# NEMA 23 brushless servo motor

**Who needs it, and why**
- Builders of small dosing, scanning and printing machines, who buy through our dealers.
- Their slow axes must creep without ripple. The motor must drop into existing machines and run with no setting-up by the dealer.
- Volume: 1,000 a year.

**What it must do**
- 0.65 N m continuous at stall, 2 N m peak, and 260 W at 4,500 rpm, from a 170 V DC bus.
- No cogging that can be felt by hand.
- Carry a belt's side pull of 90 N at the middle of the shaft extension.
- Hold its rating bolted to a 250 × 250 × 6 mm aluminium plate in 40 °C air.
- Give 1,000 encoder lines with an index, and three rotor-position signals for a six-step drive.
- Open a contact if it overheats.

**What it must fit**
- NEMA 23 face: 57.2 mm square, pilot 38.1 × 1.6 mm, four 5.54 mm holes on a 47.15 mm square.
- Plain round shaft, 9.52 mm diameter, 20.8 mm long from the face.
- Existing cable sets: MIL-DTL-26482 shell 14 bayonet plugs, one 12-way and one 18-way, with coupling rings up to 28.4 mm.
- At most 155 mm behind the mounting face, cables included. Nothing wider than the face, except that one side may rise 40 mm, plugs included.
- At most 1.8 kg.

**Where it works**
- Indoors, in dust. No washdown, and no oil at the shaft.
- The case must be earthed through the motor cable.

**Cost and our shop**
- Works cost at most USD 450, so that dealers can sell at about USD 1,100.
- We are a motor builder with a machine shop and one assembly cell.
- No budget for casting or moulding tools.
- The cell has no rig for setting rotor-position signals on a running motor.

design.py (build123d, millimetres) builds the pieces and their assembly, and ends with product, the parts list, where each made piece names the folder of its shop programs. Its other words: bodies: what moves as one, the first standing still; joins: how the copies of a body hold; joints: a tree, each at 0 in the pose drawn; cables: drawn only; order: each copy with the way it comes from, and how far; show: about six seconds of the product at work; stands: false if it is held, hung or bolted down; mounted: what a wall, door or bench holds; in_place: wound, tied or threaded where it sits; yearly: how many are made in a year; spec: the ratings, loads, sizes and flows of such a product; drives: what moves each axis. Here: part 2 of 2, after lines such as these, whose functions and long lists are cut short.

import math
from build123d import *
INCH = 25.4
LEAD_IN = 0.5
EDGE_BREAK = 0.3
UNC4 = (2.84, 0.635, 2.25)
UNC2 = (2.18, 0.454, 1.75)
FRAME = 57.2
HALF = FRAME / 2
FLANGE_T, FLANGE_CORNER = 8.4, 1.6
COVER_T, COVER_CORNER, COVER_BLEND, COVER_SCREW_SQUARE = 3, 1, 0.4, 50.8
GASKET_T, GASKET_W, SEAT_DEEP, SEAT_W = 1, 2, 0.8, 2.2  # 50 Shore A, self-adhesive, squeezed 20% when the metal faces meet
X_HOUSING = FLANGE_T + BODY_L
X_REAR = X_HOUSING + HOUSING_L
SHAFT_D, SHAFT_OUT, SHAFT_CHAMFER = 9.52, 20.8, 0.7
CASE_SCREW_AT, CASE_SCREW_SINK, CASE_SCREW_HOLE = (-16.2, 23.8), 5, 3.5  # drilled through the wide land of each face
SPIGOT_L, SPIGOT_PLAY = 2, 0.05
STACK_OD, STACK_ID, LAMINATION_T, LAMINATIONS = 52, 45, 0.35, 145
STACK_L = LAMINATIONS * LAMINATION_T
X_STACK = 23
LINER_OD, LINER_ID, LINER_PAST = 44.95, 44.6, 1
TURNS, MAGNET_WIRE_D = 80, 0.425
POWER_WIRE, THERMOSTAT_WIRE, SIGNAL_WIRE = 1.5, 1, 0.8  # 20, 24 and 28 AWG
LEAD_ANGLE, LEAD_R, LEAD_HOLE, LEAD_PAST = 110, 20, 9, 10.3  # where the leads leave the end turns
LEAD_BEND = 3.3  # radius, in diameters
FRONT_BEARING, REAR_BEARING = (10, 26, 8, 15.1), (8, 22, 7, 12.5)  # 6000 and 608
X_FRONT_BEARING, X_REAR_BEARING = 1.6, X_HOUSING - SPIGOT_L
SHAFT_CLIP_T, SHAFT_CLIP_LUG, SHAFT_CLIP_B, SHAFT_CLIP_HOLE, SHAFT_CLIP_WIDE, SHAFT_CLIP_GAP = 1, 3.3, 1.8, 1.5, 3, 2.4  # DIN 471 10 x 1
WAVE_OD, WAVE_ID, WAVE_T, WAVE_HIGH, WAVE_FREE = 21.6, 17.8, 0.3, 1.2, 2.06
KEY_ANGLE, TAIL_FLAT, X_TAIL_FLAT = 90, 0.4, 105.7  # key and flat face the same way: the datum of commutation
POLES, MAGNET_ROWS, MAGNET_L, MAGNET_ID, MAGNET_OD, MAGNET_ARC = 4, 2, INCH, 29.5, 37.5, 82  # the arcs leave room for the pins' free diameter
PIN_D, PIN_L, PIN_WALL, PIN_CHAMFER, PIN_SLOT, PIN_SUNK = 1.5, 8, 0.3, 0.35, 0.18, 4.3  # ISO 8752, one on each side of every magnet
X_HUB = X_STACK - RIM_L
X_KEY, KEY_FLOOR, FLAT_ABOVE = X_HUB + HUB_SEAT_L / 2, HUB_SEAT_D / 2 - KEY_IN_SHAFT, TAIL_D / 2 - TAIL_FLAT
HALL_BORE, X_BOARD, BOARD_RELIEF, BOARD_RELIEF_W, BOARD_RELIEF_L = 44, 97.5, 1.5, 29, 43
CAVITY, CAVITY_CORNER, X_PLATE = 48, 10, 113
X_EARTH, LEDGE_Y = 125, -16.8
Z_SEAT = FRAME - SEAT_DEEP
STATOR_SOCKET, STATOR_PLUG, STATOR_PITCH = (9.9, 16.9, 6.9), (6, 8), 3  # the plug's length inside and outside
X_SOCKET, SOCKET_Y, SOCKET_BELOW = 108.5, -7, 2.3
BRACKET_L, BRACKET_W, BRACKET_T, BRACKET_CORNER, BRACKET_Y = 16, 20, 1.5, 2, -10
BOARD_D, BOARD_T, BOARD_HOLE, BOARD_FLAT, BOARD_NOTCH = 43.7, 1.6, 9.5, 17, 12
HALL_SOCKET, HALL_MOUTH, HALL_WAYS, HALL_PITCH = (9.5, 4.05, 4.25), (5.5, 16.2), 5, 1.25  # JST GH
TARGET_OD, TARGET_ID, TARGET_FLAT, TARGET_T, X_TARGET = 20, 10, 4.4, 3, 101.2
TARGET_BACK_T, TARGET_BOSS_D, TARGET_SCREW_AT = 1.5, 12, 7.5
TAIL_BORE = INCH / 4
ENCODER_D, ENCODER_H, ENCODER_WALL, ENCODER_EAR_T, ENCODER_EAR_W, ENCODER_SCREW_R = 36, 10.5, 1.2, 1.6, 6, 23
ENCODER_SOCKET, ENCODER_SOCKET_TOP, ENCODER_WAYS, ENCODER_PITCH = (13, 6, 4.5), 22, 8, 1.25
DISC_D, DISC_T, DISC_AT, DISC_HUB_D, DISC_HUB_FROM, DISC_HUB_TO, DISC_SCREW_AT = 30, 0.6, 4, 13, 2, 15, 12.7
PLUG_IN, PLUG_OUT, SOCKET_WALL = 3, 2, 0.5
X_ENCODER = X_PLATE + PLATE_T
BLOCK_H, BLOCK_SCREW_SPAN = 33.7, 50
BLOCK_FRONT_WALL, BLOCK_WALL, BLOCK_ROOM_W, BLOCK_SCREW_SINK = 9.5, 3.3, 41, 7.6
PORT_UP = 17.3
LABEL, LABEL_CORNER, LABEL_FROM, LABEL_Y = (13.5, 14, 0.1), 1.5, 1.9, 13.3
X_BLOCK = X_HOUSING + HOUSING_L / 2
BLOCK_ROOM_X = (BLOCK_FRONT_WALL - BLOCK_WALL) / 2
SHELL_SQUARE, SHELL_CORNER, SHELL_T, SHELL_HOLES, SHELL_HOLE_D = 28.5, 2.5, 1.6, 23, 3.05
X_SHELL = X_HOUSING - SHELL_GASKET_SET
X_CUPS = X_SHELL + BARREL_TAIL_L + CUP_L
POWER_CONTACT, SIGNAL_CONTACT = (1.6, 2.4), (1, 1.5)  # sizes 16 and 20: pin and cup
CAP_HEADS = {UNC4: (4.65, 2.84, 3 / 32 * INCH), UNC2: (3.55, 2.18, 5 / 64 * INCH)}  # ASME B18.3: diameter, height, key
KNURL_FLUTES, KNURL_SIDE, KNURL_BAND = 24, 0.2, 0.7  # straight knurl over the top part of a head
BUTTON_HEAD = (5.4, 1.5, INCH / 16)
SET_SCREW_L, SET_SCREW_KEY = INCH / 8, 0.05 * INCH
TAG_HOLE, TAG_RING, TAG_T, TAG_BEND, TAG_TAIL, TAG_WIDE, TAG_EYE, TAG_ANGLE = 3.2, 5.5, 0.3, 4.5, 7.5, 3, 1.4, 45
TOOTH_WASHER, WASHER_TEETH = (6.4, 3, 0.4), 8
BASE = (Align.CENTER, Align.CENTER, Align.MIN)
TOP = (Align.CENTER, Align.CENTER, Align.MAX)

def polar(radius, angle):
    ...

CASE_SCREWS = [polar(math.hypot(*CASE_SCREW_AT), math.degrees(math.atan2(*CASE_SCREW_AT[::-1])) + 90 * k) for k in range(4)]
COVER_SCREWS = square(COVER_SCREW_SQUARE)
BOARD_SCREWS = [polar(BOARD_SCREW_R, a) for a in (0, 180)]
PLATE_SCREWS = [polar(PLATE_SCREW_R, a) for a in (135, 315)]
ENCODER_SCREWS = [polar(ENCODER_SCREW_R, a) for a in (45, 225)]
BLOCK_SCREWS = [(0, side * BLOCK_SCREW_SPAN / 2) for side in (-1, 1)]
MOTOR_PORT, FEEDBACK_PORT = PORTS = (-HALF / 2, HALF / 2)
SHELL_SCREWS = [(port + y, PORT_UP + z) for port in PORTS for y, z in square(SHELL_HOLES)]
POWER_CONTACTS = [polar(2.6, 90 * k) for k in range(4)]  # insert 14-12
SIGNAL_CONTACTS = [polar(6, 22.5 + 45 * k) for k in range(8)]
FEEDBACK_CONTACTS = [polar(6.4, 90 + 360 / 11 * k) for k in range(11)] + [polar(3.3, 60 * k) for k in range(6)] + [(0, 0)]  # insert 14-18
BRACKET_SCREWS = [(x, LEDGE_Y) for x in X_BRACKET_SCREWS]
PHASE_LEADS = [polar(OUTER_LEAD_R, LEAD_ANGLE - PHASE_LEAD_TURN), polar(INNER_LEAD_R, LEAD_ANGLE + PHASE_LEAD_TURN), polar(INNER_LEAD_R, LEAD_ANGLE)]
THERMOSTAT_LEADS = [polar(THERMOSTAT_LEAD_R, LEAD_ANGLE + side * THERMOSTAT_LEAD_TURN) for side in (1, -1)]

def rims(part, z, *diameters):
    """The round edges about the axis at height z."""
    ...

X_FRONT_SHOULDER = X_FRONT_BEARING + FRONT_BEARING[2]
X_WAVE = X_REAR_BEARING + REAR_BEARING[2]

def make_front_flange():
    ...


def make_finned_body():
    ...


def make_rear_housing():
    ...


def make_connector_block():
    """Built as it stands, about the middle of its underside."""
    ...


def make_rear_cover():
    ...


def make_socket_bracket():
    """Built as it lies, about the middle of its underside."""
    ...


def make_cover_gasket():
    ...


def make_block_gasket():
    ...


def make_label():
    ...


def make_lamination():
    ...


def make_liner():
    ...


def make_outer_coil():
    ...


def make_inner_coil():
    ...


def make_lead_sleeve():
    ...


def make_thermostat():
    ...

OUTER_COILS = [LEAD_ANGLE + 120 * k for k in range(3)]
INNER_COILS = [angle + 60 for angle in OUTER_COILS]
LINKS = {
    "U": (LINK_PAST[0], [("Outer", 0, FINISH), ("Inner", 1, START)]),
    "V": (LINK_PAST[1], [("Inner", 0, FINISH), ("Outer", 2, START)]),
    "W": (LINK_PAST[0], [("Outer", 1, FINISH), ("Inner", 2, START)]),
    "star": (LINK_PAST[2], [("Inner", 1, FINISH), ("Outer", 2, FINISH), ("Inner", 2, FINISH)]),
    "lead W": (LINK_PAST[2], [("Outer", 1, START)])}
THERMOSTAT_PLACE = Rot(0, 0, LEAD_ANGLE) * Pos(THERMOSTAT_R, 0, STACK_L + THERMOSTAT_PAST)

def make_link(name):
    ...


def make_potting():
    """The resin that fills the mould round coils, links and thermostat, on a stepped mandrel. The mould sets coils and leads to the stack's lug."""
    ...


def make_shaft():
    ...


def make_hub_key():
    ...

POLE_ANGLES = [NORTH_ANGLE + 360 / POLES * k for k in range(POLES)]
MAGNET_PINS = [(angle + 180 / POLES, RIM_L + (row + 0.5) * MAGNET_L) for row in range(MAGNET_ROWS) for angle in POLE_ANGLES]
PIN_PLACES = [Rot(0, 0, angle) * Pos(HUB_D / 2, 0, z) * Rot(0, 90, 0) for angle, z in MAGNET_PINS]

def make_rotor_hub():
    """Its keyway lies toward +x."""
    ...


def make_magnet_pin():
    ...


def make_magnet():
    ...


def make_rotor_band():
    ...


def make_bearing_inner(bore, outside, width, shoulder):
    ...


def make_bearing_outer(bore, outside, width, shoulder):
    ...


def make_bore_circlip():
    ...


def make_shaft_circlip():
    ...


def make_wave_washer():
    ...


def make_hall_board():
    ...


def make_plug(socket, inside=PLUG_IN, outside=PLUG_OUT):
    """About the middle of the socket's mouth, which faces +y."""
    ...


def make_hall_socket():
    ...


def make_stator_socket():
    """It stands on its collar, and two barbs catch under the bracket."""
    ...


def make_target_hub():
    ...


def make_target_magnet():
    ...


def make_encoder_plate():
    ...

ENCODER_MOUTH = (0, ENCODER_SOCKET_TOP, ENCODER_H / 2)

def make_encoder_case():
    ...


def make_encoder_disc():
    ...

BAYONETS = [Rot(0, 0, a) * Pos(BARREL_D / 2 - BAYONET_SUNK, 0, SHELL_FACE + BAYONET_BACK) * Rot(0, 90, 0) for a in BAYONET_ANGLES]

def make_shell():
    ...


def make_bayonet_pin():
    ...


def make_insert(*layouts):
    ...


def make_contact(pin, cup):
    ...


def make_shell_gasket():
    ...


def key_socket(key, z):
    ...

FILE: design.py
def make_cap_screw(thread, length):
    head, height, key = CAP_HEADS[thread]
    with BuildPart() as screw:
        Cylinder(head / 2, height, align=BASE)
        Cylinder(thread[0] / 2, length, align=TOP)
        chamfer(rims(screw, height, head) + rims(screw, -length, thread[0]), EDGE_BREAK)
        with BuildSketch(Plane.XY.offset(height)):
            with PolarLocations(head / 2, KNURL_FLUTES):
                Rectangle(KNURL_SIDE, KNURL_SIDE, rotation=45)
        extrude(amount=-KNURL_BAND * height, mode=Mode.SUBTRACT)
        extrude(key_socket(key, height), amount=-height / 2, mode=Mode.SUBTRACT)
    return screw.part


def make_button_screw(length):
    head, height, key = BUTTON_HEAD
    with BuildPart() as screw:
        with BuildSketch(Plane.XZ):
            with BuildLine():
                Polyline((0.7 * key, height), (0, height), (0, 0), (head / 2, 0), (head / 2, EDGE_BREAK))
                RadiusArc((head / 2, EDGE_BREAK), (0.7 * key, height), -0.55 * head)
            make_face()
        revolve(axis=Axis.Z)
        Cylinder(UNC4[0] / 2, length, align=TOP)
        chamfer(rims(screw, -length, UNC4[0]), EDGE_BREAK)
        extrude(key_socket(key, height), amount=-1, mode=Mode.SUBTRACT)
    return screw.part


def make_set_screw():
    with BuildPart() as screw:
        Cylinder(UNC4[0] / 2, SET_SCREW_L, align=TOP)
        chamfer(rims(screw, -SET_SCREW_L, UNC4[0]), LEAD_IN)
        extrude(key_socket(SET_SCREW_KEY, 0), amount=-SET_SCREW_L / 2, mode=Mode.SUBTRACT)
    return screw.part


def make_earth_tag():
    with BuildPart() as tag:
        Cylinder(TAG_RING / 2, TAG_T, align=BASE)
        with Locations((TAG_BEND / 2, 0, TAG_T / 2)):
            Box(TAG_BEND, TAG_WIDE, TAG_T)
        with Locations(Location((TAG_BEND, 0, TAG_T / 2), (90, 0, 0))):
            Cylinder(TAG_T / 2, TAG_WIDE)
        with Locations(Location((TAG_BEND, 0, TAG_T / 2), (0, -TAG_ANGLE, 0))):
            Box(TAG_TAIL - TAG_WIDE / 2, TAG_WIDE, TAG_T, align=(Align.MIN, Align.CENTER, Align.CENTER))
            with Locations((TAG_TAIL - TAG_WIDE / 2, 0, 0)):
                Cylinder(TAG_WIDE / 2, TAG_T)
                Cylinder(TAG_EYE / 2, 3 * TAG_T, mode=Mode.SUBTRACT)
        Cylinder(TAG_HOLE / 2, 3 * TAG_T, mode=Mode.SUBTRACT)
    return tag.part


def make_tooth_washer():
    outside, bore, thick = TOOTH_WASHER
    with BuildPart() as washer:
        with BuildSketch():
            Circle(outside / 2)
            Circle(bore / 2, mode=Mode.SUBTRACT)
            with PolarLocations(outside / 2, WASHER_TEETH):
                Rectangle(3 * thick, 2 * thick, mode=Mode.SUBTRACT)
        extrude(amount=thick)
    return washer.part


# ---------------------------------------------------------------- assembly

# Screws: thread and length in inches
CAP_SCREWS = {"Case screw": (UNC4, 3.5), "Block screw": (UNC4, 1.25), "Receptacle screw": (UNC4, 1 / 4), "Encoder screw": (UNC2, 3 / 16)}
BUTTON_SCREWS = {"Cover screw": 3 / 8, "Plate screw": 3 / 8, "Board screw": 1 / 4, "Bracket screw": 1 / 4, "Earth screw": 3 / 16}


def at(station, y=0, up=0):
    """On or beside the motor's axis, with z to the rear."""
    return Location(Plane((station, y, HALF + up), x_dir=(0, 1, 0), z_dir=(1, 0, 0)))


PORT_ABOVE = HALF + PORT_UP
X_HALL_PLUG = X_BOARD + BOARD_T + HALL_SOCKET[2] / 2
X_ENCODER_PLUG = X_ENCODER + ENCODER_MOUTH[2]
SET_SCREW_TOP = HALF + FLAT_ABOVE + SET_SCREW_L
SOCKET_FOOT = HALF - SEAT_DEEP - SOCKET_BELOW
SOCKET_MOUTH = SOCKET_FOOT + STATOR_SOCKET[1]

if __name__ == "__main__":
    forward = Rot(180, 0, 0)
    motor_port, feedback_port = (at(X_SHELL, y, PORT_ABOVE) for y in PORTS)
    lamination, outer_coil, inner_coil, magnet = make_lamination(), make_outer_coil(), make_inner_coil(), make_magnet()
    keyed, magnet_pin = Rot(0, 0, KEY_ANGLE), make_magnet_pin()
    shell, bayonet_pin, shell_gasket, label, set_screw = make_shell(), make_bayonet_pin(), make_shell_gasket(), make_label(), make_set_screw()
    power_contact, signal_contact = make_contact(*POWER_CONTACT), make_contact(*SIGNAL_CONTACT)
    screw = {name: make_cap_screw(thread, inches * INCH) for name, (thread, inches) in CAP_SCREWS.items()}
    screw |= {name: make_button_screw(inches * INCH) for name, inches in BUTTON_SCREWS.items()}
    assembly = Compound(children=[
        at(0) * make_front_flange(),  # Front flange-1
        at(FLANGE_T) * make_finned_body(),  # Finned body-1
        at(X_HOUSING) * make_rear_housing(),  # Rear housing-1
        *[at(CASE_SCREW_SINK, *p) * forward * screw["Case screw"] for p in CASE_SCREWS],  # Case screw
        *[at(X_STACK + k * LAMINATION_T) * lamination for k in range(LAMINATIONS)],  # Lamination
        at(X_STACK - LINER_PAST) * make_liner(),  # Liner-1
        *[at(X_STACK) * Rot(0, 0, a) * outer_coil for a in OUTER_COILS],  # Outer coil
        *[at(X_STACK) * Rot(0, 0, a) * inner_coil for a in INNER_COILS],  # Inner coil
        at(X_STACK) * make_link("U"),  # Link U-1
        at(X_STACK) * make_link("V"),  # Link V-1
        at(X_STACK) * make_link("W"),  # Link W-1
        at(X_STACK) * make_link("star"),  # Link star-1
        at(X_STACK) * make_link("lead W"),  # Link lead W-1
        at(X_STACK) * THERMOSTAT_PLACE * make_thermostat(),  # Thermostat-1
        at(X_STACK) * make_potting(),  # Potting-1
        at(X_HOUSING - SPIGOT_L, *polar(LEAD_R, LEAD_ANGLE)) * make_lead_sleeve(),  # Lead sleeve-1
        at(0) * make_shaft(),  # Shaft-1
        Pos(X_KEY, 0, HALF + KEY_FLOOR) * make_hub_key(),  # Hub key-1
        at(X_HUB) * keyed * make_rotor_hub(),  # Rotor hub-1
        *[at(X_HUB) * keyed * place * Pos(0, 0, -PIN_SUNK) * magnet_pin for place in PIN_PLACES],  # Magnet pin
        *[at(X_STACK + row * MAGNET_L) * keyed * Rot(0, 0, a - MAGNET_ARC / 2) * magnet for row in range(MAGNET_ROWS) for a in POLE_ANGLES],  # Magnet
        at(X_STACK) * make_rotor_band(),  # Rotor band-1
        at(X_FRONT_BEARING) * make_bearing_inner(*FRONT_BEARING),  # Front bearing inner ring-1
        at(X_FRONT_BEARING) * make_bearing_outer(*FRONT_BEARING),  # Front bearing outer ring-1
        at(X_FRONT_SHOULDER) * make_bore_circlip(),  # Bore circlip-1
        at(X_FRONT_BEARING - SHAFT_CLIP_T) * make_shaft_circlip(),  # Shaft circlip-1
        at(X_REAR_BEARING) * make_bearing_inner(*REAR_BEARING),  # Rear bearing inner ring-1
        at(X_REAR_BEARING) * make_bearing_outer(*REAR_BEARING),  # Rear bearing outer ring-1
        at(X_WAVE) * make_wave_washer(),  # Wave washer-1
        at(X_BOARD) * make_hall_board(),  # Hall board-1
        *[at(X_BOARD + BOARD_T, *p) * screw["Board screw"] for p in BOARD_SCREWS],  # Board screw
        at(X_HALL_PLUG, *HALL_MOUTH) * make_hall_socket(),  # Hall socket-1
        at(X_HALL_PLUG, *HALL_MOUTH) * make_plug(HALL_SOCKET),  # Hall plug-1
        at(X_TARGET) * make_target_hub(),  # Target hub-1
        at(X_TARGET) * make_target_magnet(),  # Target magnet-1
        *[Pos(x, 0, SET_SCREW_TOP) * set_screw for x in (X_TARGET + TARGET_SCREW_AT, X_ENCODER + DISC_SCREW_AT)],  # Set screw
        at(X_PLATE) * make_encoder_plate(),  # Encoder plate-1
        *[at(X_ENCODER, *p) * screw["Plate screw"] for p in PLATE_SCREWS],  # Plate screw
        at(X_ENCODER) * make_encoder_case(),  # Encoder case-1
        at(X_ENCODER) * make_encoder_disc(),  # Encoder disc-1
        *[at(X_ENCODER + ENCODER_EAR_T, *p) * screw["Encoder screw"] for p in ENCODER_SCREWS],  # Encoder screw
        at(X_ENCODER_PLUG, 0, ENCODER_SOCKET_TOP) * make_plug(ENCODER_SOCKET),  # Encoder plug-1
        Pos(X_SOCKET, BRACKET_Y, Z_SEAT) * make_socket_bracket(),  # Socket bracket-1
        *[Pos(x, y, Z_SEAT + BRACKET_T) * screw["Bracket screw"] for x, y in BRACKET_SCREWS],  # Bracket screw
        at(X_SOCKET, SOCKET_Y, SOCKET_MOUTH) * make_stator_socket(),  # Stator socket-1
        at(X_SOCKET, SOCKET_Y, SOCKET_MOUTH) * make_plug(STATOR_SOCKET, *STATOR_PLUG),  # Stator plug-1
        Pos(X_EARTH, LEDGE_Y, Z_SEAT) * make_tooth_washer(),  # Tooth washer-1
        Pos(X_EARTH, LEDGE_Y, Z_SEAT + TOOTH_WASHER[2]) * Rot(0, 0, 180) * make_earth_tag(),  # Earth tag-1
        Pos(X_EARTH, LEDGE_Y, Z_SEAT + TOOTH_WASHER[2] + TAG_T) * screw["Earth screw"],  # Earth screw-1
        Pos(X_BLOCK + BLOCK_ROOM_X, 0, Z_SEAT) * make_block_gasket(),  # Block gasket-1
        Pos(X_BLOCK, 0, FRAME) * make_connector_block(),  # Connector block-1
        *[Pos(X_BLOCK + x, y, FRAME + BLOCK_H - BLOCK_SCREW_SINK) * screw["Block screw"] for x, y in BLOCK_SCREWS],  # Block screw
        *[port * shell_gasket for port in (motor_port, feedback_port)],  # Receptacle gasket
        motor_port * shell,  # Motor receptacle-1
        motor_port * make_insert((POWER_CONTACTS, POWER_CONTACT), (SIGNAL_CONTACTS, SIGNAL_CONTACT)),  # Motor insert-1
        *[motor_port * place * bayonet_pin for place in BAYONETS],  # Motor bayonet pin
        *[motor_port * Pos(*p) * power_contact for p in POWER_CONTACTS],  # Power contact
        *[motor_port * Pos(*p) * signal_contact for p in SIGNAL_CONTACTS],  # Signal contact
        feedback_port * shell,  # Feedback receptacle-1
        feedback_port * make_insert((FEEDBACK_CONTACTS, SIGNAL_CONTACT)),  # Feedback insert-1
        *[feedback_port * place * bayonet_pin for place in BAYONETS],  # Feedback bayonet pin
        *[feedback_port * Pos(*p) * signal_contact for p in FEEDBACK_CONTACTS],  # Feedback contact
        *[at(X_SHELL - SHELL_T, y, HALF + z) * forward * screw["Receptacle screw"] for y, z in SHELL_SCREWS],  # Receptacle screw
        at(X_REAR - SEAT_DEEP) * make_cover_gasket(),  # Cover gasket-1
        at(X_REAR) * make_rear_cover(),  # Rear cover-1
        *[at(X_REAR + COVER_T, *p) * screw["Cover screw"] for p in COVER_SCREWS],  # Cover screw
        *[Pos(X_HOUSING + LABEL_FROM + LABEL[0] / 2, side * LABEL_Y, FRAME + BLOCK_H) * label for side in (-1, 1)],  # Label
    ])


def copies(name, count):
    return [f"{name}-{k + 1}" for k in range(count)]


def made(name, material, finish, **more):
    return {name: {"folder": name.lower().replace(" ", "_"), "material": material, "finish": finish, **more}}


def bought(name, sold_as, material, finish, grams, **more):
    return {name: {"bought": sold_as, "material": material, "finish": finish, "grams": grams, **more}}


def thread(size, start, end, male=False):
    return {"male": male, "d": size[0], "pitch": size[1], "from": list(start), "to": list(end)}


def inch_screw(name, kind, size, inches):
    length = inches * INCH
    return {name: {"bought": f"{kind} screw {'4-40' if size == UNC4 else '2-56'} UNC x {inches:g} in, ASME B18.3, with locking patch", "material": "alloy steel", "finish": "blackened steel",
                   "threads": [thread(size, (0, 0, -max(length - 0.75 * INCH, 0)), (0, 0, -length), male=True)]}}


def wire(d, colour, *corners):
    """A lead through corners (station, y, above the axis), bent round each."""
    points = [Vector(x, y, HALF + up) for x, y, up in corners]
    ways = [(b - a).normalized() for a, b in zip(points, points[1:])]
    through = [(points[0], ways[0])]
    for corner, before, after in zip(points[1:], ways, ways[1:]):
        half_turn = math.radians(before.get_angle(after)) / 2
        tangent, crown = LEAD_BEND * d * math.tan(half_turn), LEAD_BEND * d * (1 / math.cos(half_turn) - 1)
        through += [(corner - before * tangent, before), (corner + (after - before).normalized() * crown, (before + after).normalized()), (corner + after * tangent, after)]
    through.append((points[-1], ways[-1]))
    return {"d": d, "finish": f"{colour} plastic", "through": [["case", list(point), list(way)] for point, way in through]}


def stator_lead(d, colour, way, start, low):
    """Rearward through the sleeve, then up into the socket."""
    return wire(d, colour, (X_STACK + STACK_L + LEAD_PAST, *start), (X_LEAD_TURN, *start), (*STATOR_WAYS[way], low), (*STATOR_WAYS[way], SOCKET_FOOT))


def plug_lead(d, port, contacts, start, colour, contact, rise, back, aside, side, level, turn):
    """Up from a plug, round a loop in the block, and forward into its solder cup."""
    cup = (port + contacts[contact][0], PORT_ABOVE + contacts[contact][1])
    return wire(d, colour, start, (*start[:2], rise), (back, aside, rise), (back, side, level), (turn, *cup), (X_CUPS, *cup))


STATOR_WAYS = [(X_SOCKET + row * STATOR_PITCH / 2, SOCKET_Y + k * STATOR_PITCH) for row in (-1, 1) for k in (-1, 0, 1)]  # thermostat twice, U, V, W, earth
STATOR_PINS = [(*way, SOCKET_MOUTH + STATOR_PLUG[1]) for way in STATOR_WAYS]
HALL_PINS = [(X_HALL_PLUG, HALL_MOUTH[0] - (k - (HALL_WAYS - 1) / 2) * HALL_PITCH, HALL_MOUTH[1] + PLUG_OUT) for k in range(HALL_WAYS)]  # from pin 1, which lies on the +y side: 5 V, ground, A, B, C
ENCODER_PINS = [(X_ENCODER_PLUG, (k - (ENCODER_WAYS - 1) / 2) * ENCODER_PITCH, ENCODER_SOCKET_TOP + PLUG_OUT) for k in range(ENCODER_WAYS)]
EYE_ALONG, EYE_UP = polar(TAG_TAIL - TAG_WIDE / 2, TAG_ANGLE)
EARTH_EYE = (X_EARTH - TAG_BEND - EYE_ALONG, LEDGE_Y, HALF - SEAT_DEEP + TOOTH_WASHER[2] + TAG_T / 2 + EYE_UP)
X_LEAD_TURN, THERMOSTAT_LOW, PHASE_LOWS, EARTH_ASIDE, EARTH_LOW = 100, 21, (20, 18, 18), 7, 20.4  # under the bracket
# Each plug's leads have a loop that lets the block stand 40 above its seat for plugging.
# Colour, contact, the loop's height, station and y, its next corner's y and height, and the station of its last
THERMOSTAT_ROUTES = [("orange", 3, 54, 126, -20, -16, 46, 101), ("orange", 2, 58, 126, -12, -19, 57, 101)]
POWER_ROUTES = [("red", 3, 58, 118, -8, -12, 39, 105), ("white", 2, 57, 124, -14, -19, 44, 112), ("black", 0, 56, 123, 1, -17, 50, 99), ("green", 1, 56, 124, 9, -11, 56, 103)]
HALL_ROUTES = [("red", 5, 35, 117, 3, -19, 37, 100), ("black", 6, 38, 115, 6, -16, 35, 99), ("brown", 7, 42, 114, -1, -20, 37, 100),
               ("yellow", 0, 31, 116, 12, -8, 58, 100), ("blue", 1, 47, 116, -1, -21, 52, 100)]
ENCODER_ROUTES = [("red", 3, 52, 115, 17, 0, 44, 99), ("black", 2, 34, 131, -10, 15, 44, 103), ("white", 6, 45, 126, 5, 13, 34, 105), ("yellow", 16, 36, 130, -3, 20, 39, 101),
                  ("green", 13, 47, 131, -1, 8, 56, 110), ("blue", 17, 36, 129, 1, 20, 54, 105), ("orange", 5, 49, 116, 19, 16, 39, 101), ("brown", 14, 48, 128, 6, 8, 34, 105)]

MOTOR_RECEPTACLE = "bayonet receptacle connector MS3112E14-12P, 4 x 13 A and 8 x 7.5 A, 600 V"
FEEDBACK_RECEPTACLE = "bayonet receptacle connector MS3112E14-18P, 18 x 7.5 A, 600 V"
ENCODER = "modular optical encoder, 1000 lines with index, line driver, 5 V 135 mA, to 100 C, 1/4 in bore, centring spigot, gap setter, closed cover"
MAGNET_WIRE = f"self-bonding enamelled copper wire {MAGNET_WIRE_D} mm, class H, {TURNS} turns"
STACK, MAGNETS, PINS = copies("Lamination", LAMINATIONS), copies("Magnet", POLES * MAGNET_ROWS), copies("Magnet pin", len(MAGNET_PINS))
COILS = copies("Inner coil", 3) + copies("Outer coil", 3)
SPLICES = {f"Link {name}-1": [f"{kind} coil-{k + 1}" for kind, k, _ in ends] for name, (_, ends) in LINKS.items()}
MOTOR_PARTS = ["Motor receptacle-1", "Motor insert-1", *copies("Motor bayonet pin", 3), *copies("Power contact", len(POWER_CONTACTS)), *copies("Signal contact", len(SIGNAL_CONTACTS))]
FEEDBACK_PARTS = ["Feedback receptacle-1", "Feedback insert-1", *copies("Feedback bayonet pin", 3), *copies("Feedback contact", len(FEEDBACK_CONTACTS))]
FRONT, REAR, ABOVE = [-1, 0, 0], [1, 0, 0], [0, 0, 1]


def put(names, way=None, travel=None):
    return {"put": [names] if isinstance(names, str) else names, **({"from": way, "travel": travel} if way else {})}


product = {
    "name": "NEMA 23 slotless brushless servo motor",
    "yearly": 1000,
    "pieces": {
        **made("Front flange", "aluminium 6061-T6", "#26242a anodised aluminium"),
        **made("Finned body", "aluminium 6063-T6", "#26242a anodised aluminium"),
        **made("Rear housing", "aluminium 6061-T6", "#26242a anodised aluminium"),
        **made("Connector block", "aluminium 6061-T6", "#26242a anodised aluminium"),
        **made("Rear cover", "aluminium 5052-H32", "#dcc02c paint"),  # powder coat, masked on the underside where it meets the housing
        **made("Cover gasket", "rubber EPDM", "black rubber"),
        **made("Block gasket", "rubber EPDM", "black rubber"),
        **made("Label", "PET", "white plastic"),
        **made("Lamination", "electrical steel M270-35A", "steel"),
        **made("Shaft", "stainless steel 303", "stainless steel"),
        **made("Rotor hub", "free-cutting steel 11SMnPb30", "blackened steel"),
        **made("Hall board", "FR4", "green"),
        **made("Target hub", "free-cutting steel 11SMnPb30", "blackened steel"),
        **made("Encoder plate", "aluminium 6061-T6", "aluminium"),
        **made("Socket bracket", "aluminium 5052-H32", "aluminium"),
        **bought("Liner", "polyimide film insulating tube 45 x 0.18", "polyimide", "#b8741a plastic", 1.8),
        # The maker buys wire, resin and roving. Each coil is wound on a former, pressed to its curve and crank, and set by a current pulse to 180 C;
        # the resin is poured in vacuum and the band wound at 20 N, and both cure at 120 C. This is bench work on jigs, so they are listed as bought
        **bought("Outer coil", MAGNET_WIRE, "copper", "copper", 20.6),
        **bought("Inner coil", MAGNET_WIRE, "copper", "copper", 19.7),
        **{k: v for name in LINKS for k, v in bought(f"Link {name}", f"enamelled copper wire {MAGNET_WIRE_D} mm in PTFE sleeving", "copper", "copper", 0.1).items()},
        **bought("Potting", "epoxy potting resin, class H, heat conducting", "epoxy resin", "#5a3a1c plastic", 24),
        **bought("Rotor band", "aramid roving in epoxy resin", "aramid and epoxy", "#c9a73a plastic", 2),
        # The rated 60 W bring the winding to 100 C on a 250 x 250 x 6 plate in air of 40 C; with no plate it trips while the case and the encoder are under 98 C
        **bought("Thermostat", "bimetal winding thermostat 110 C, opens when hot, 250 V 2 A", "steel in a polyester sleeve", "white plastic", 0.6),
        **bought("Lead sleeve", "silicone-coated glass sleeving, class H, 8.5 bore", "glass fibre and silicone", "#b5482e plastic", 0.1),
        **bought("Magnet", f"neodymium arc magnet N28UH, R18.75 x R14.75 x 25.4, {MAGNET_ARC} deg, magnetised across", "neodymium", "nickel", 18.2),  # north out first, then south out in turn
        **bought("Magnet pin", "slotted spring pin ISO 8752 1.5 x 8, heavy duty, 1.58 kN", "spring steel", "oiled spring steel", 0.066, flexible=True),
        **bought("Hub key", "parallel key DIN6885 A 4 x 4 x 20, steel C45", "steel C45", "bright steel", 2.4),
        **{f"{end} bearing {part} ring": {"bought": f"BEARING {number}"} for end, number in (("Front", 6000), ("Rear", 608)) for part in ("inner", "outer")},
        **bought("Bore circlip", "bore circlip DIN 472 26 x 1.2, groove 27.2 x 1.3", "spring steel", "blackened spring steel", 1.6, flexible=True),
        **bought("Shaft circlip", "shaft circlip DIN 471 10 x 1, groove 9.6 x 1.1", "spring steel", "blackened spring steel", 0.43, flexible=True),
        **bought("Wave washer", f"wave spring washer for bearing 608, {WAVE_OD} x {WAVE_ID} x {WAVE_T}, free height {WAVE_FREE}, 30 N at {WAVE_HIGH}", "spring steel", "bright steel", 0.28, flexible=True),
        **bought("Hall socket", "board socket JST SM05B-GHS-TB, 5 ways, 1 A, to 105 C", "nylon, tinned brass", "#e8e0c8 plastic", 0.25),
        **bought("Hall plug", "latching crimp plug JST GHR-05V-S, 5 ways, 1 A, to 105 C", "nylon, tinned bronze", "white plastic", 0.1),
        **bought("Target magnet", "ring magnet 20 x 10 x 3 with a D bore, four poles on its face, south at the flat, bonded neodymium", "neodymium", "dark grey paint", 4.2),
        **bought("Encoder case", ENCODER, "polycarbonate", "black plastic", 14),
        **bought("Encoder disc", ENCODER, "aluminium", "aluminium", 4.5, threads=[thread(UNC4, (0, DISC_HUB_D / 2, DISC_SCREW_AT), (0, TAIL_BORE / 2, DISC_SCREW_AT))]),
        **bought("Encoder plug", "latching crimp plug, 8 ways at 1.25 mm, keyed, 1 A, to 105 C", "nylon, tinned bronze", "white plastic", 0.3),

        **bought("Stator socket", "snap-in panel socket for crimp contacts, 6 ways at 3 mm, keyed, 600 V 7 A, to 105 C", "nylon, tinned brass", "black plastic", 1.4),
        **bought("Stator plug", "latching crimp plug, 6 ways at 3 mm, keyed, 600 V 7 A, to 105 C", "nylon, tinned bronze", "black plastic", 1),
        **bought("Tooth washer", "external tooth lock washer no. 4, ASME B18.21.1", "spring steel", "zinc steel", 0.07),
        **bought("Earth tag", "solder tag M3, tail bent up 45 deg", "brass, tinned", "tinned", 0.1),
        **bought("Receptacle gasket", "flange gasket for shell 14 receptacles, 0.8 mm", "rubber CR", "black rubber", 0.5),
        **bought("Motor receptacle", MOTOR_RECEPTACLE, "aluminium", "#5e5039 paint", 7.5),  # olive-drab plating, which conducts
        **bought("Motor insert", MOTOR_RECEPTACLE, "neoprene", "black plastic", 3.8),
        **bought("Motor bayonet pin", MOTOR_RECEPTACLE, "stainless steel", "stainless steel", 0.05),
        **bought("Power contact", MOTOR_RECEPTACLE, "brass", "gold", 0.43),
        **bought("Signal contact", MOTOR_RECEPTACLE, "brass", "gold", 0.17),
        **bought("Feedback receptacle", FEEDBACK_RECEPTACLE, "aluminium", "#5e5039 paint", 7.5),  # olive-drab plating, which conducts
        **bought("Feedback insert", FEEDBACK_RECEPTACLE, "neoprene", "black plastic", 3.8),
        **bought("Feedback bayonet pin", FEEDBACK_RECEPTACLE, "stainless steel", "stainless steel", 0.05),
        **bought("Feedback contact", FEEDBACK_RECEPTACLE, "brass", "gold", 0.17),
        **{k: v for name, (size, inches) in CAP_SCREWS.items() for k, v in inch_screw(name, "socket head cap", size, inches).items()},
        **{k: v for name, inches in BUTTON_SCREWS.items() for k, v in inch_screw(name, "socket button head", UNC4, inches).items()},
        **inch_screw("Set screw", "socket set", UNC4, SET_SCREW_L / INCH),
    },
    "bodies": {
        "case": ["Front flange-1"],
        "rotor": ["Shaft-1", "Hub key-1", "Rotor hub-1", *PINS, *MAGNETS, "Rotor band-1", "Front bearing inner ring-1", "Rear bearing inner ring-1", "Shaft circlip-1",
                  "Target hub-1", "Target magnet-1", "Encoder disc-1", *copies("Set screw", 2)],
    },
    "joins": [
        ["Rotor hub-1", "Shaft-1", "glue"],  # retaining compound; the key carries the torque
        *[[pin, "Rotor hub-1", "press"] for pin in PINS],
        ["Front bearing inner ring-1", "Shaft-1", "press"],
        ["Rear bearing inner ring-1", "Shaft-1", "press"],
        ["Front bearing outer ring-1", "Front flange-1", "glue"],  # retaining compound
        ["Bore circlip-1", "Front flange-1", "snap"],
        ["Shaft circlip-1", "Shaft-1", "snap"],
        *[[magnet, held_by, "glue"] for magnet in MAGNETS for held_by in ("Rotor hub-1", "Rotor band-1")],
        *[[a, b, "glue"] for a, b in zip(STACK, STACK[1:])],  # bonding varnish
        # Toughened epoxy, cured at 100 C: the body shrinks on as it cools, so the film stays in compression up to the thermostat's trip
        *[[lamination, "Finned body-1", "glue"] for lamination in STACK],
        *[[inside, "Potting-1", "glue"] for inside in (*COILS, *SPLICES, "Thermostat-1", "Liner-1", STACK[0], STACK[-1], "Finned body-1")],
        *[[link, end, "solder"] for link, ends in SPLICES.items() for end in ends],
        ["Lead sleeve-1", "Rear housing-1", "glue"],
        ["Target magnet-1", "Target hub-1", "glue"],
        ["Hall socket-1", "Hall board-1", "solder"],
        ["Hall plug-1", "Hall socket-1", "snap"],
        ["Encoder plug-1", "Encoder case-1", "snap"],
        ["Stator socket-1", "Socket bracket-1", "snap"],
        ["Stator plug-1", "Stator socket-1", "snap"],
        *[[f"{name} gasket-1", "Rear housing-1", "glue"] for name in ("Cover", "Block")],  # their adhesive backs
        *[[label, "Connector block-1", "glue"] for label in copies("Label", 2)],
    ],
    "joints": [{"name": "shaft", "type": "hinge", "on": "case", "moves": "rotor", "at": [0, 0, HALF], "axis": FRONT}],
    "drives": [{"joint": "shaft", "by": ["Outer coil-1", "Magnet-1"], "rated": 0.65, "peak": 2, "speed": 27000, "brake": False}],
    # Supplies, all from the drive outside, which also holds the fuses and the stop circuit:
    #   phases U, V, W: 170 V DC bus, 2.2 A (6.7 A peak); motor receptacle, size 16 contacts; three 20 AWG leads through the stator plug to the coils, in star
    #   earth: motor receptacle, size 16 contact; 20 AWG lead through the stator plug to the tag on the rear housing; bare mating faces carry it to block, body, flange and cover
    #   thermostat: the drive's 5 V fault input, 10 mA; motor receptacle; two 24 AWG leads through the stator plug
    #   Hall board: 5 V, 80 mA at most, and three open-collector outputs; motor receptacle; five 28 AWG leads to its plug: 1 red 5 V, 2 black ground, 3 brown A, 4 yellow B, 5 blue C
    #   encoder: 5 V, 135 mA, and the pairs A, B and index; feedback receptacle; eight 28 AWG leads to its plug
    "cables": [
        *[stator_lead(THERMOSTAT_WIRE, "orange", way, start, THERMOSTAT_LOW) for way, start in enumerate(THERMOSTAT_LEADS)],
        *[stator_lead(POWER_WIRE, route[0], way, start, low) for way, (route, start, low) in enumerate(zip(POWER_ROUTES, PHASE_LEADS, PHASE_LOWS), len(THERMOSTAT_LEADS))],
        wire(POWER_WIRE, "green", EARTH_EYE, (EARTH_EYE[0], EARTH_ASIDE, EARTH_EYE[2]), (STATOR_WAYS[-1][0], EARTH_ASIDE, EARTH_LOW),
             (*STATOR_WAYS[-1], EARTH_LOW), (*STATOR_WAYS[-1], SOCKET_FOOT)),
        *[plug_lead(THERMOSTAT_WIRE, MOTOR_PORT, SIGNAL_CONTACTS, pin, *route) for pin, route in zip(STATOR_PINS, THERMOSTAT_ROUTES)],
        *[plug_lead(POWER_WIRE, MOTOR_PORT, POWER_CONTACTS, pin, *route) for pin, route in zip(STATOR_PINS[len(THERMOSTAT_LEADS):], POWER_ROUTES)],
        *[plug_lead(SIGNAL_WIRE, MOTOR_PORT, SIGNAL_CONTACTS, pin, *route) for pin, route in zip(HALL_PINS, HALL_ROUTES)],
        *[plug_lead(SIGNAL_WIRE, FEEDBACK_PORT, FEEDBACK_CONTACTS, pin, *route) for pin, route in zip(ENCODER_PINS, ENCODER_ROUTES)],
    ],
    "order": [
        {"group": "winding", "steps": [put(COILS[0]), *[put(name, [0, *polar(1, a)], 30) for name, a in zip(COILS[1:], (INNER_COILS + OUTER_COILS)[1:])]]},
        {"group": "stator", "steps": [
            put(STACK[0]), *[put(name, REAR, 5) for name in STACK[1:]], put("Liner-1", FRONT, 60), put("@winding", FRONT, 80),
            *[{"put": [link], "in_place": "tied"} for link in SPLICES], put("Thermostat-1", REAR, 15), {"put": ["Potting-1"], "in_place": "poured"}]},
        {"group": "body", "steps": [put("Finned body-1"), put("@stator", FRONT, 85)]},  # the lug runs in the keyway
        {"group": "hub", "steps": [put("Rotor hub-1"), *[put(name, [0, *polar(1, KEY_ANGLE + a)], 10) for name, (a, _) in zip(PINS, MAGNET_PINS)]]},
        # Once banded, the rotor is spun on its journals and balanced to G2.5 (2.6 g mm) by drilling the hub's two end faces; then the bearing goes on
        {"group": "rotor", "steps": [
            put("Shaft-1"), put("Hub key-1", ABOVE, 10), put("@hub", REAR, 120),
            *[put(name, [0, *polar(1, KEY_ANGLE + a)], 15) for name, a in zip(MAGNETS, POLE_ANGLES * MAGNET_ROWS)],
            {"put": ["Rotor band-1"], "in_place": "wound"}, put(["Rear bearing inner ring-1", "Rear bearing outer ring-1"], REAR, 50)]},
        {"group": "rear end", "steps": [put("Rear housing-1"), put("Lead sleeve-1", FRONT, 15), put("Wave washer-1", FRONT, 15)]},
        {"group": "board", "steps": [put("Hall board-1"), put("Hall socket-1", REAR, 10)]},
        {"group": "target", "steps": [put("Target hub-1"), put("Target magnet-1", FRONT, 10)]},
        # The receptacles come to this step with their leads soldered and tested; the three plugs pass through the ports
        {"group": "block", "steps": [
            put("Connector block-1"), *[put(name, FRONT, 10) for name in copies("Receptacle gasket", 2)], put(MOTOR_PARTS, FRONT, 20), put(FEEDBACK_PARTS, FRONT, 20),
            put(copies("Receptacle screw", len(SHELL_SCREWS)), FRONT, 25)]},
        put("Front flange-1"),
        put(["Front bearing inner ring-1", "Front bearing outer ring-1"], REAR, 20),
        put("Bore circlip-1", REAR, 10),
        put("@rotor", REAR, 40),  # a sleeve backs the inner ring through the flange's opening
        put("Shaft circlip-1", FRONT, 25),
        put("@body", REAR, 130),  # on a guide, against the magnets' pull
        put("@rear end", REAR, 50),
        put(copies("Case screw", 4), FRONT, 120),
        put("@board", REAR, 45),
        put(copies("Board screw", 2), REAR, 50),
        put("@target", REAR, 40),
        put("Set screw-1", ABOVE, 30),  # on the flat, which times the target
        put("Encoder plate-1", REAR, 40),
        put(copies("Plate screw", 2), REAR, 35),
        put(["Encoder case-1", "Encoder disc-1"], REAR, 25),
        put(copies("Encoder screw", 2), REAR, 30),
        put("Set screw-2", ABOVE, 30),  # while the encoder's gap setter holds the disc, which is then released
        put("Socket bracket-1", ABOVE, 10),
        put(copies("Bracket screw", 2), ABOVE, 15),
        put("Stator socket-1", ABOVE, 10),  # the crimped ends of the stator's leads and of the earth tag's come up through the bracket, and click into it first
        put("Tooth washer-1", ABOVE, 10),
        put("Earth tag-1", ABOVE, 10),
        put("Earth screw-1", ABOVE, 15),
        put("Block gasket-1", ABOVE, 15),
        put(["Hall plug-1", "Encoder plug-1", "Stator plug-1"], ABOVE, 20),  # on their leads, with the block held above them
        put("@block", ABOVE, 40),
        put(copies("Block screw", 2), ABOVE, 45),
        put("Cover gasket-1", REAR, 10),
        put("Rear cover-1", REAR, 10),
        put(copies("Cover screw", 4), REAR, 15),
        put(copies("Label", 2), ABOVE, 5),
    ],
    "show": [
        {"move": {"shaft": 90}, "seconds": 0.6}, {"move": {"shaft": 180}, "seconds": 0.6}, {"move": {"shaft": -180}, "seconds": 1.2},
        {"move": {"shaft": 1440}, "seconds": 3, "steady": True}, {"move": {"shaft": 1800}, "seconds": 0.8},
    ],
    "stands": False,
    "mounted": ["Front flange-1"],
    "spec": {
        "grams": 1400,
        "volts": 170, "watts": 260,
        "mates": [["Front flange-1", "NEMA 23"]],
        "loads": [{"joint": "shaft", "newton_metres": 2}, {"on": "Shaft-1", "newtons": 90, "way": [0, 0, -1], "at": [-SHAFT_OUT / 2, 0, HALF]}],
    },
}
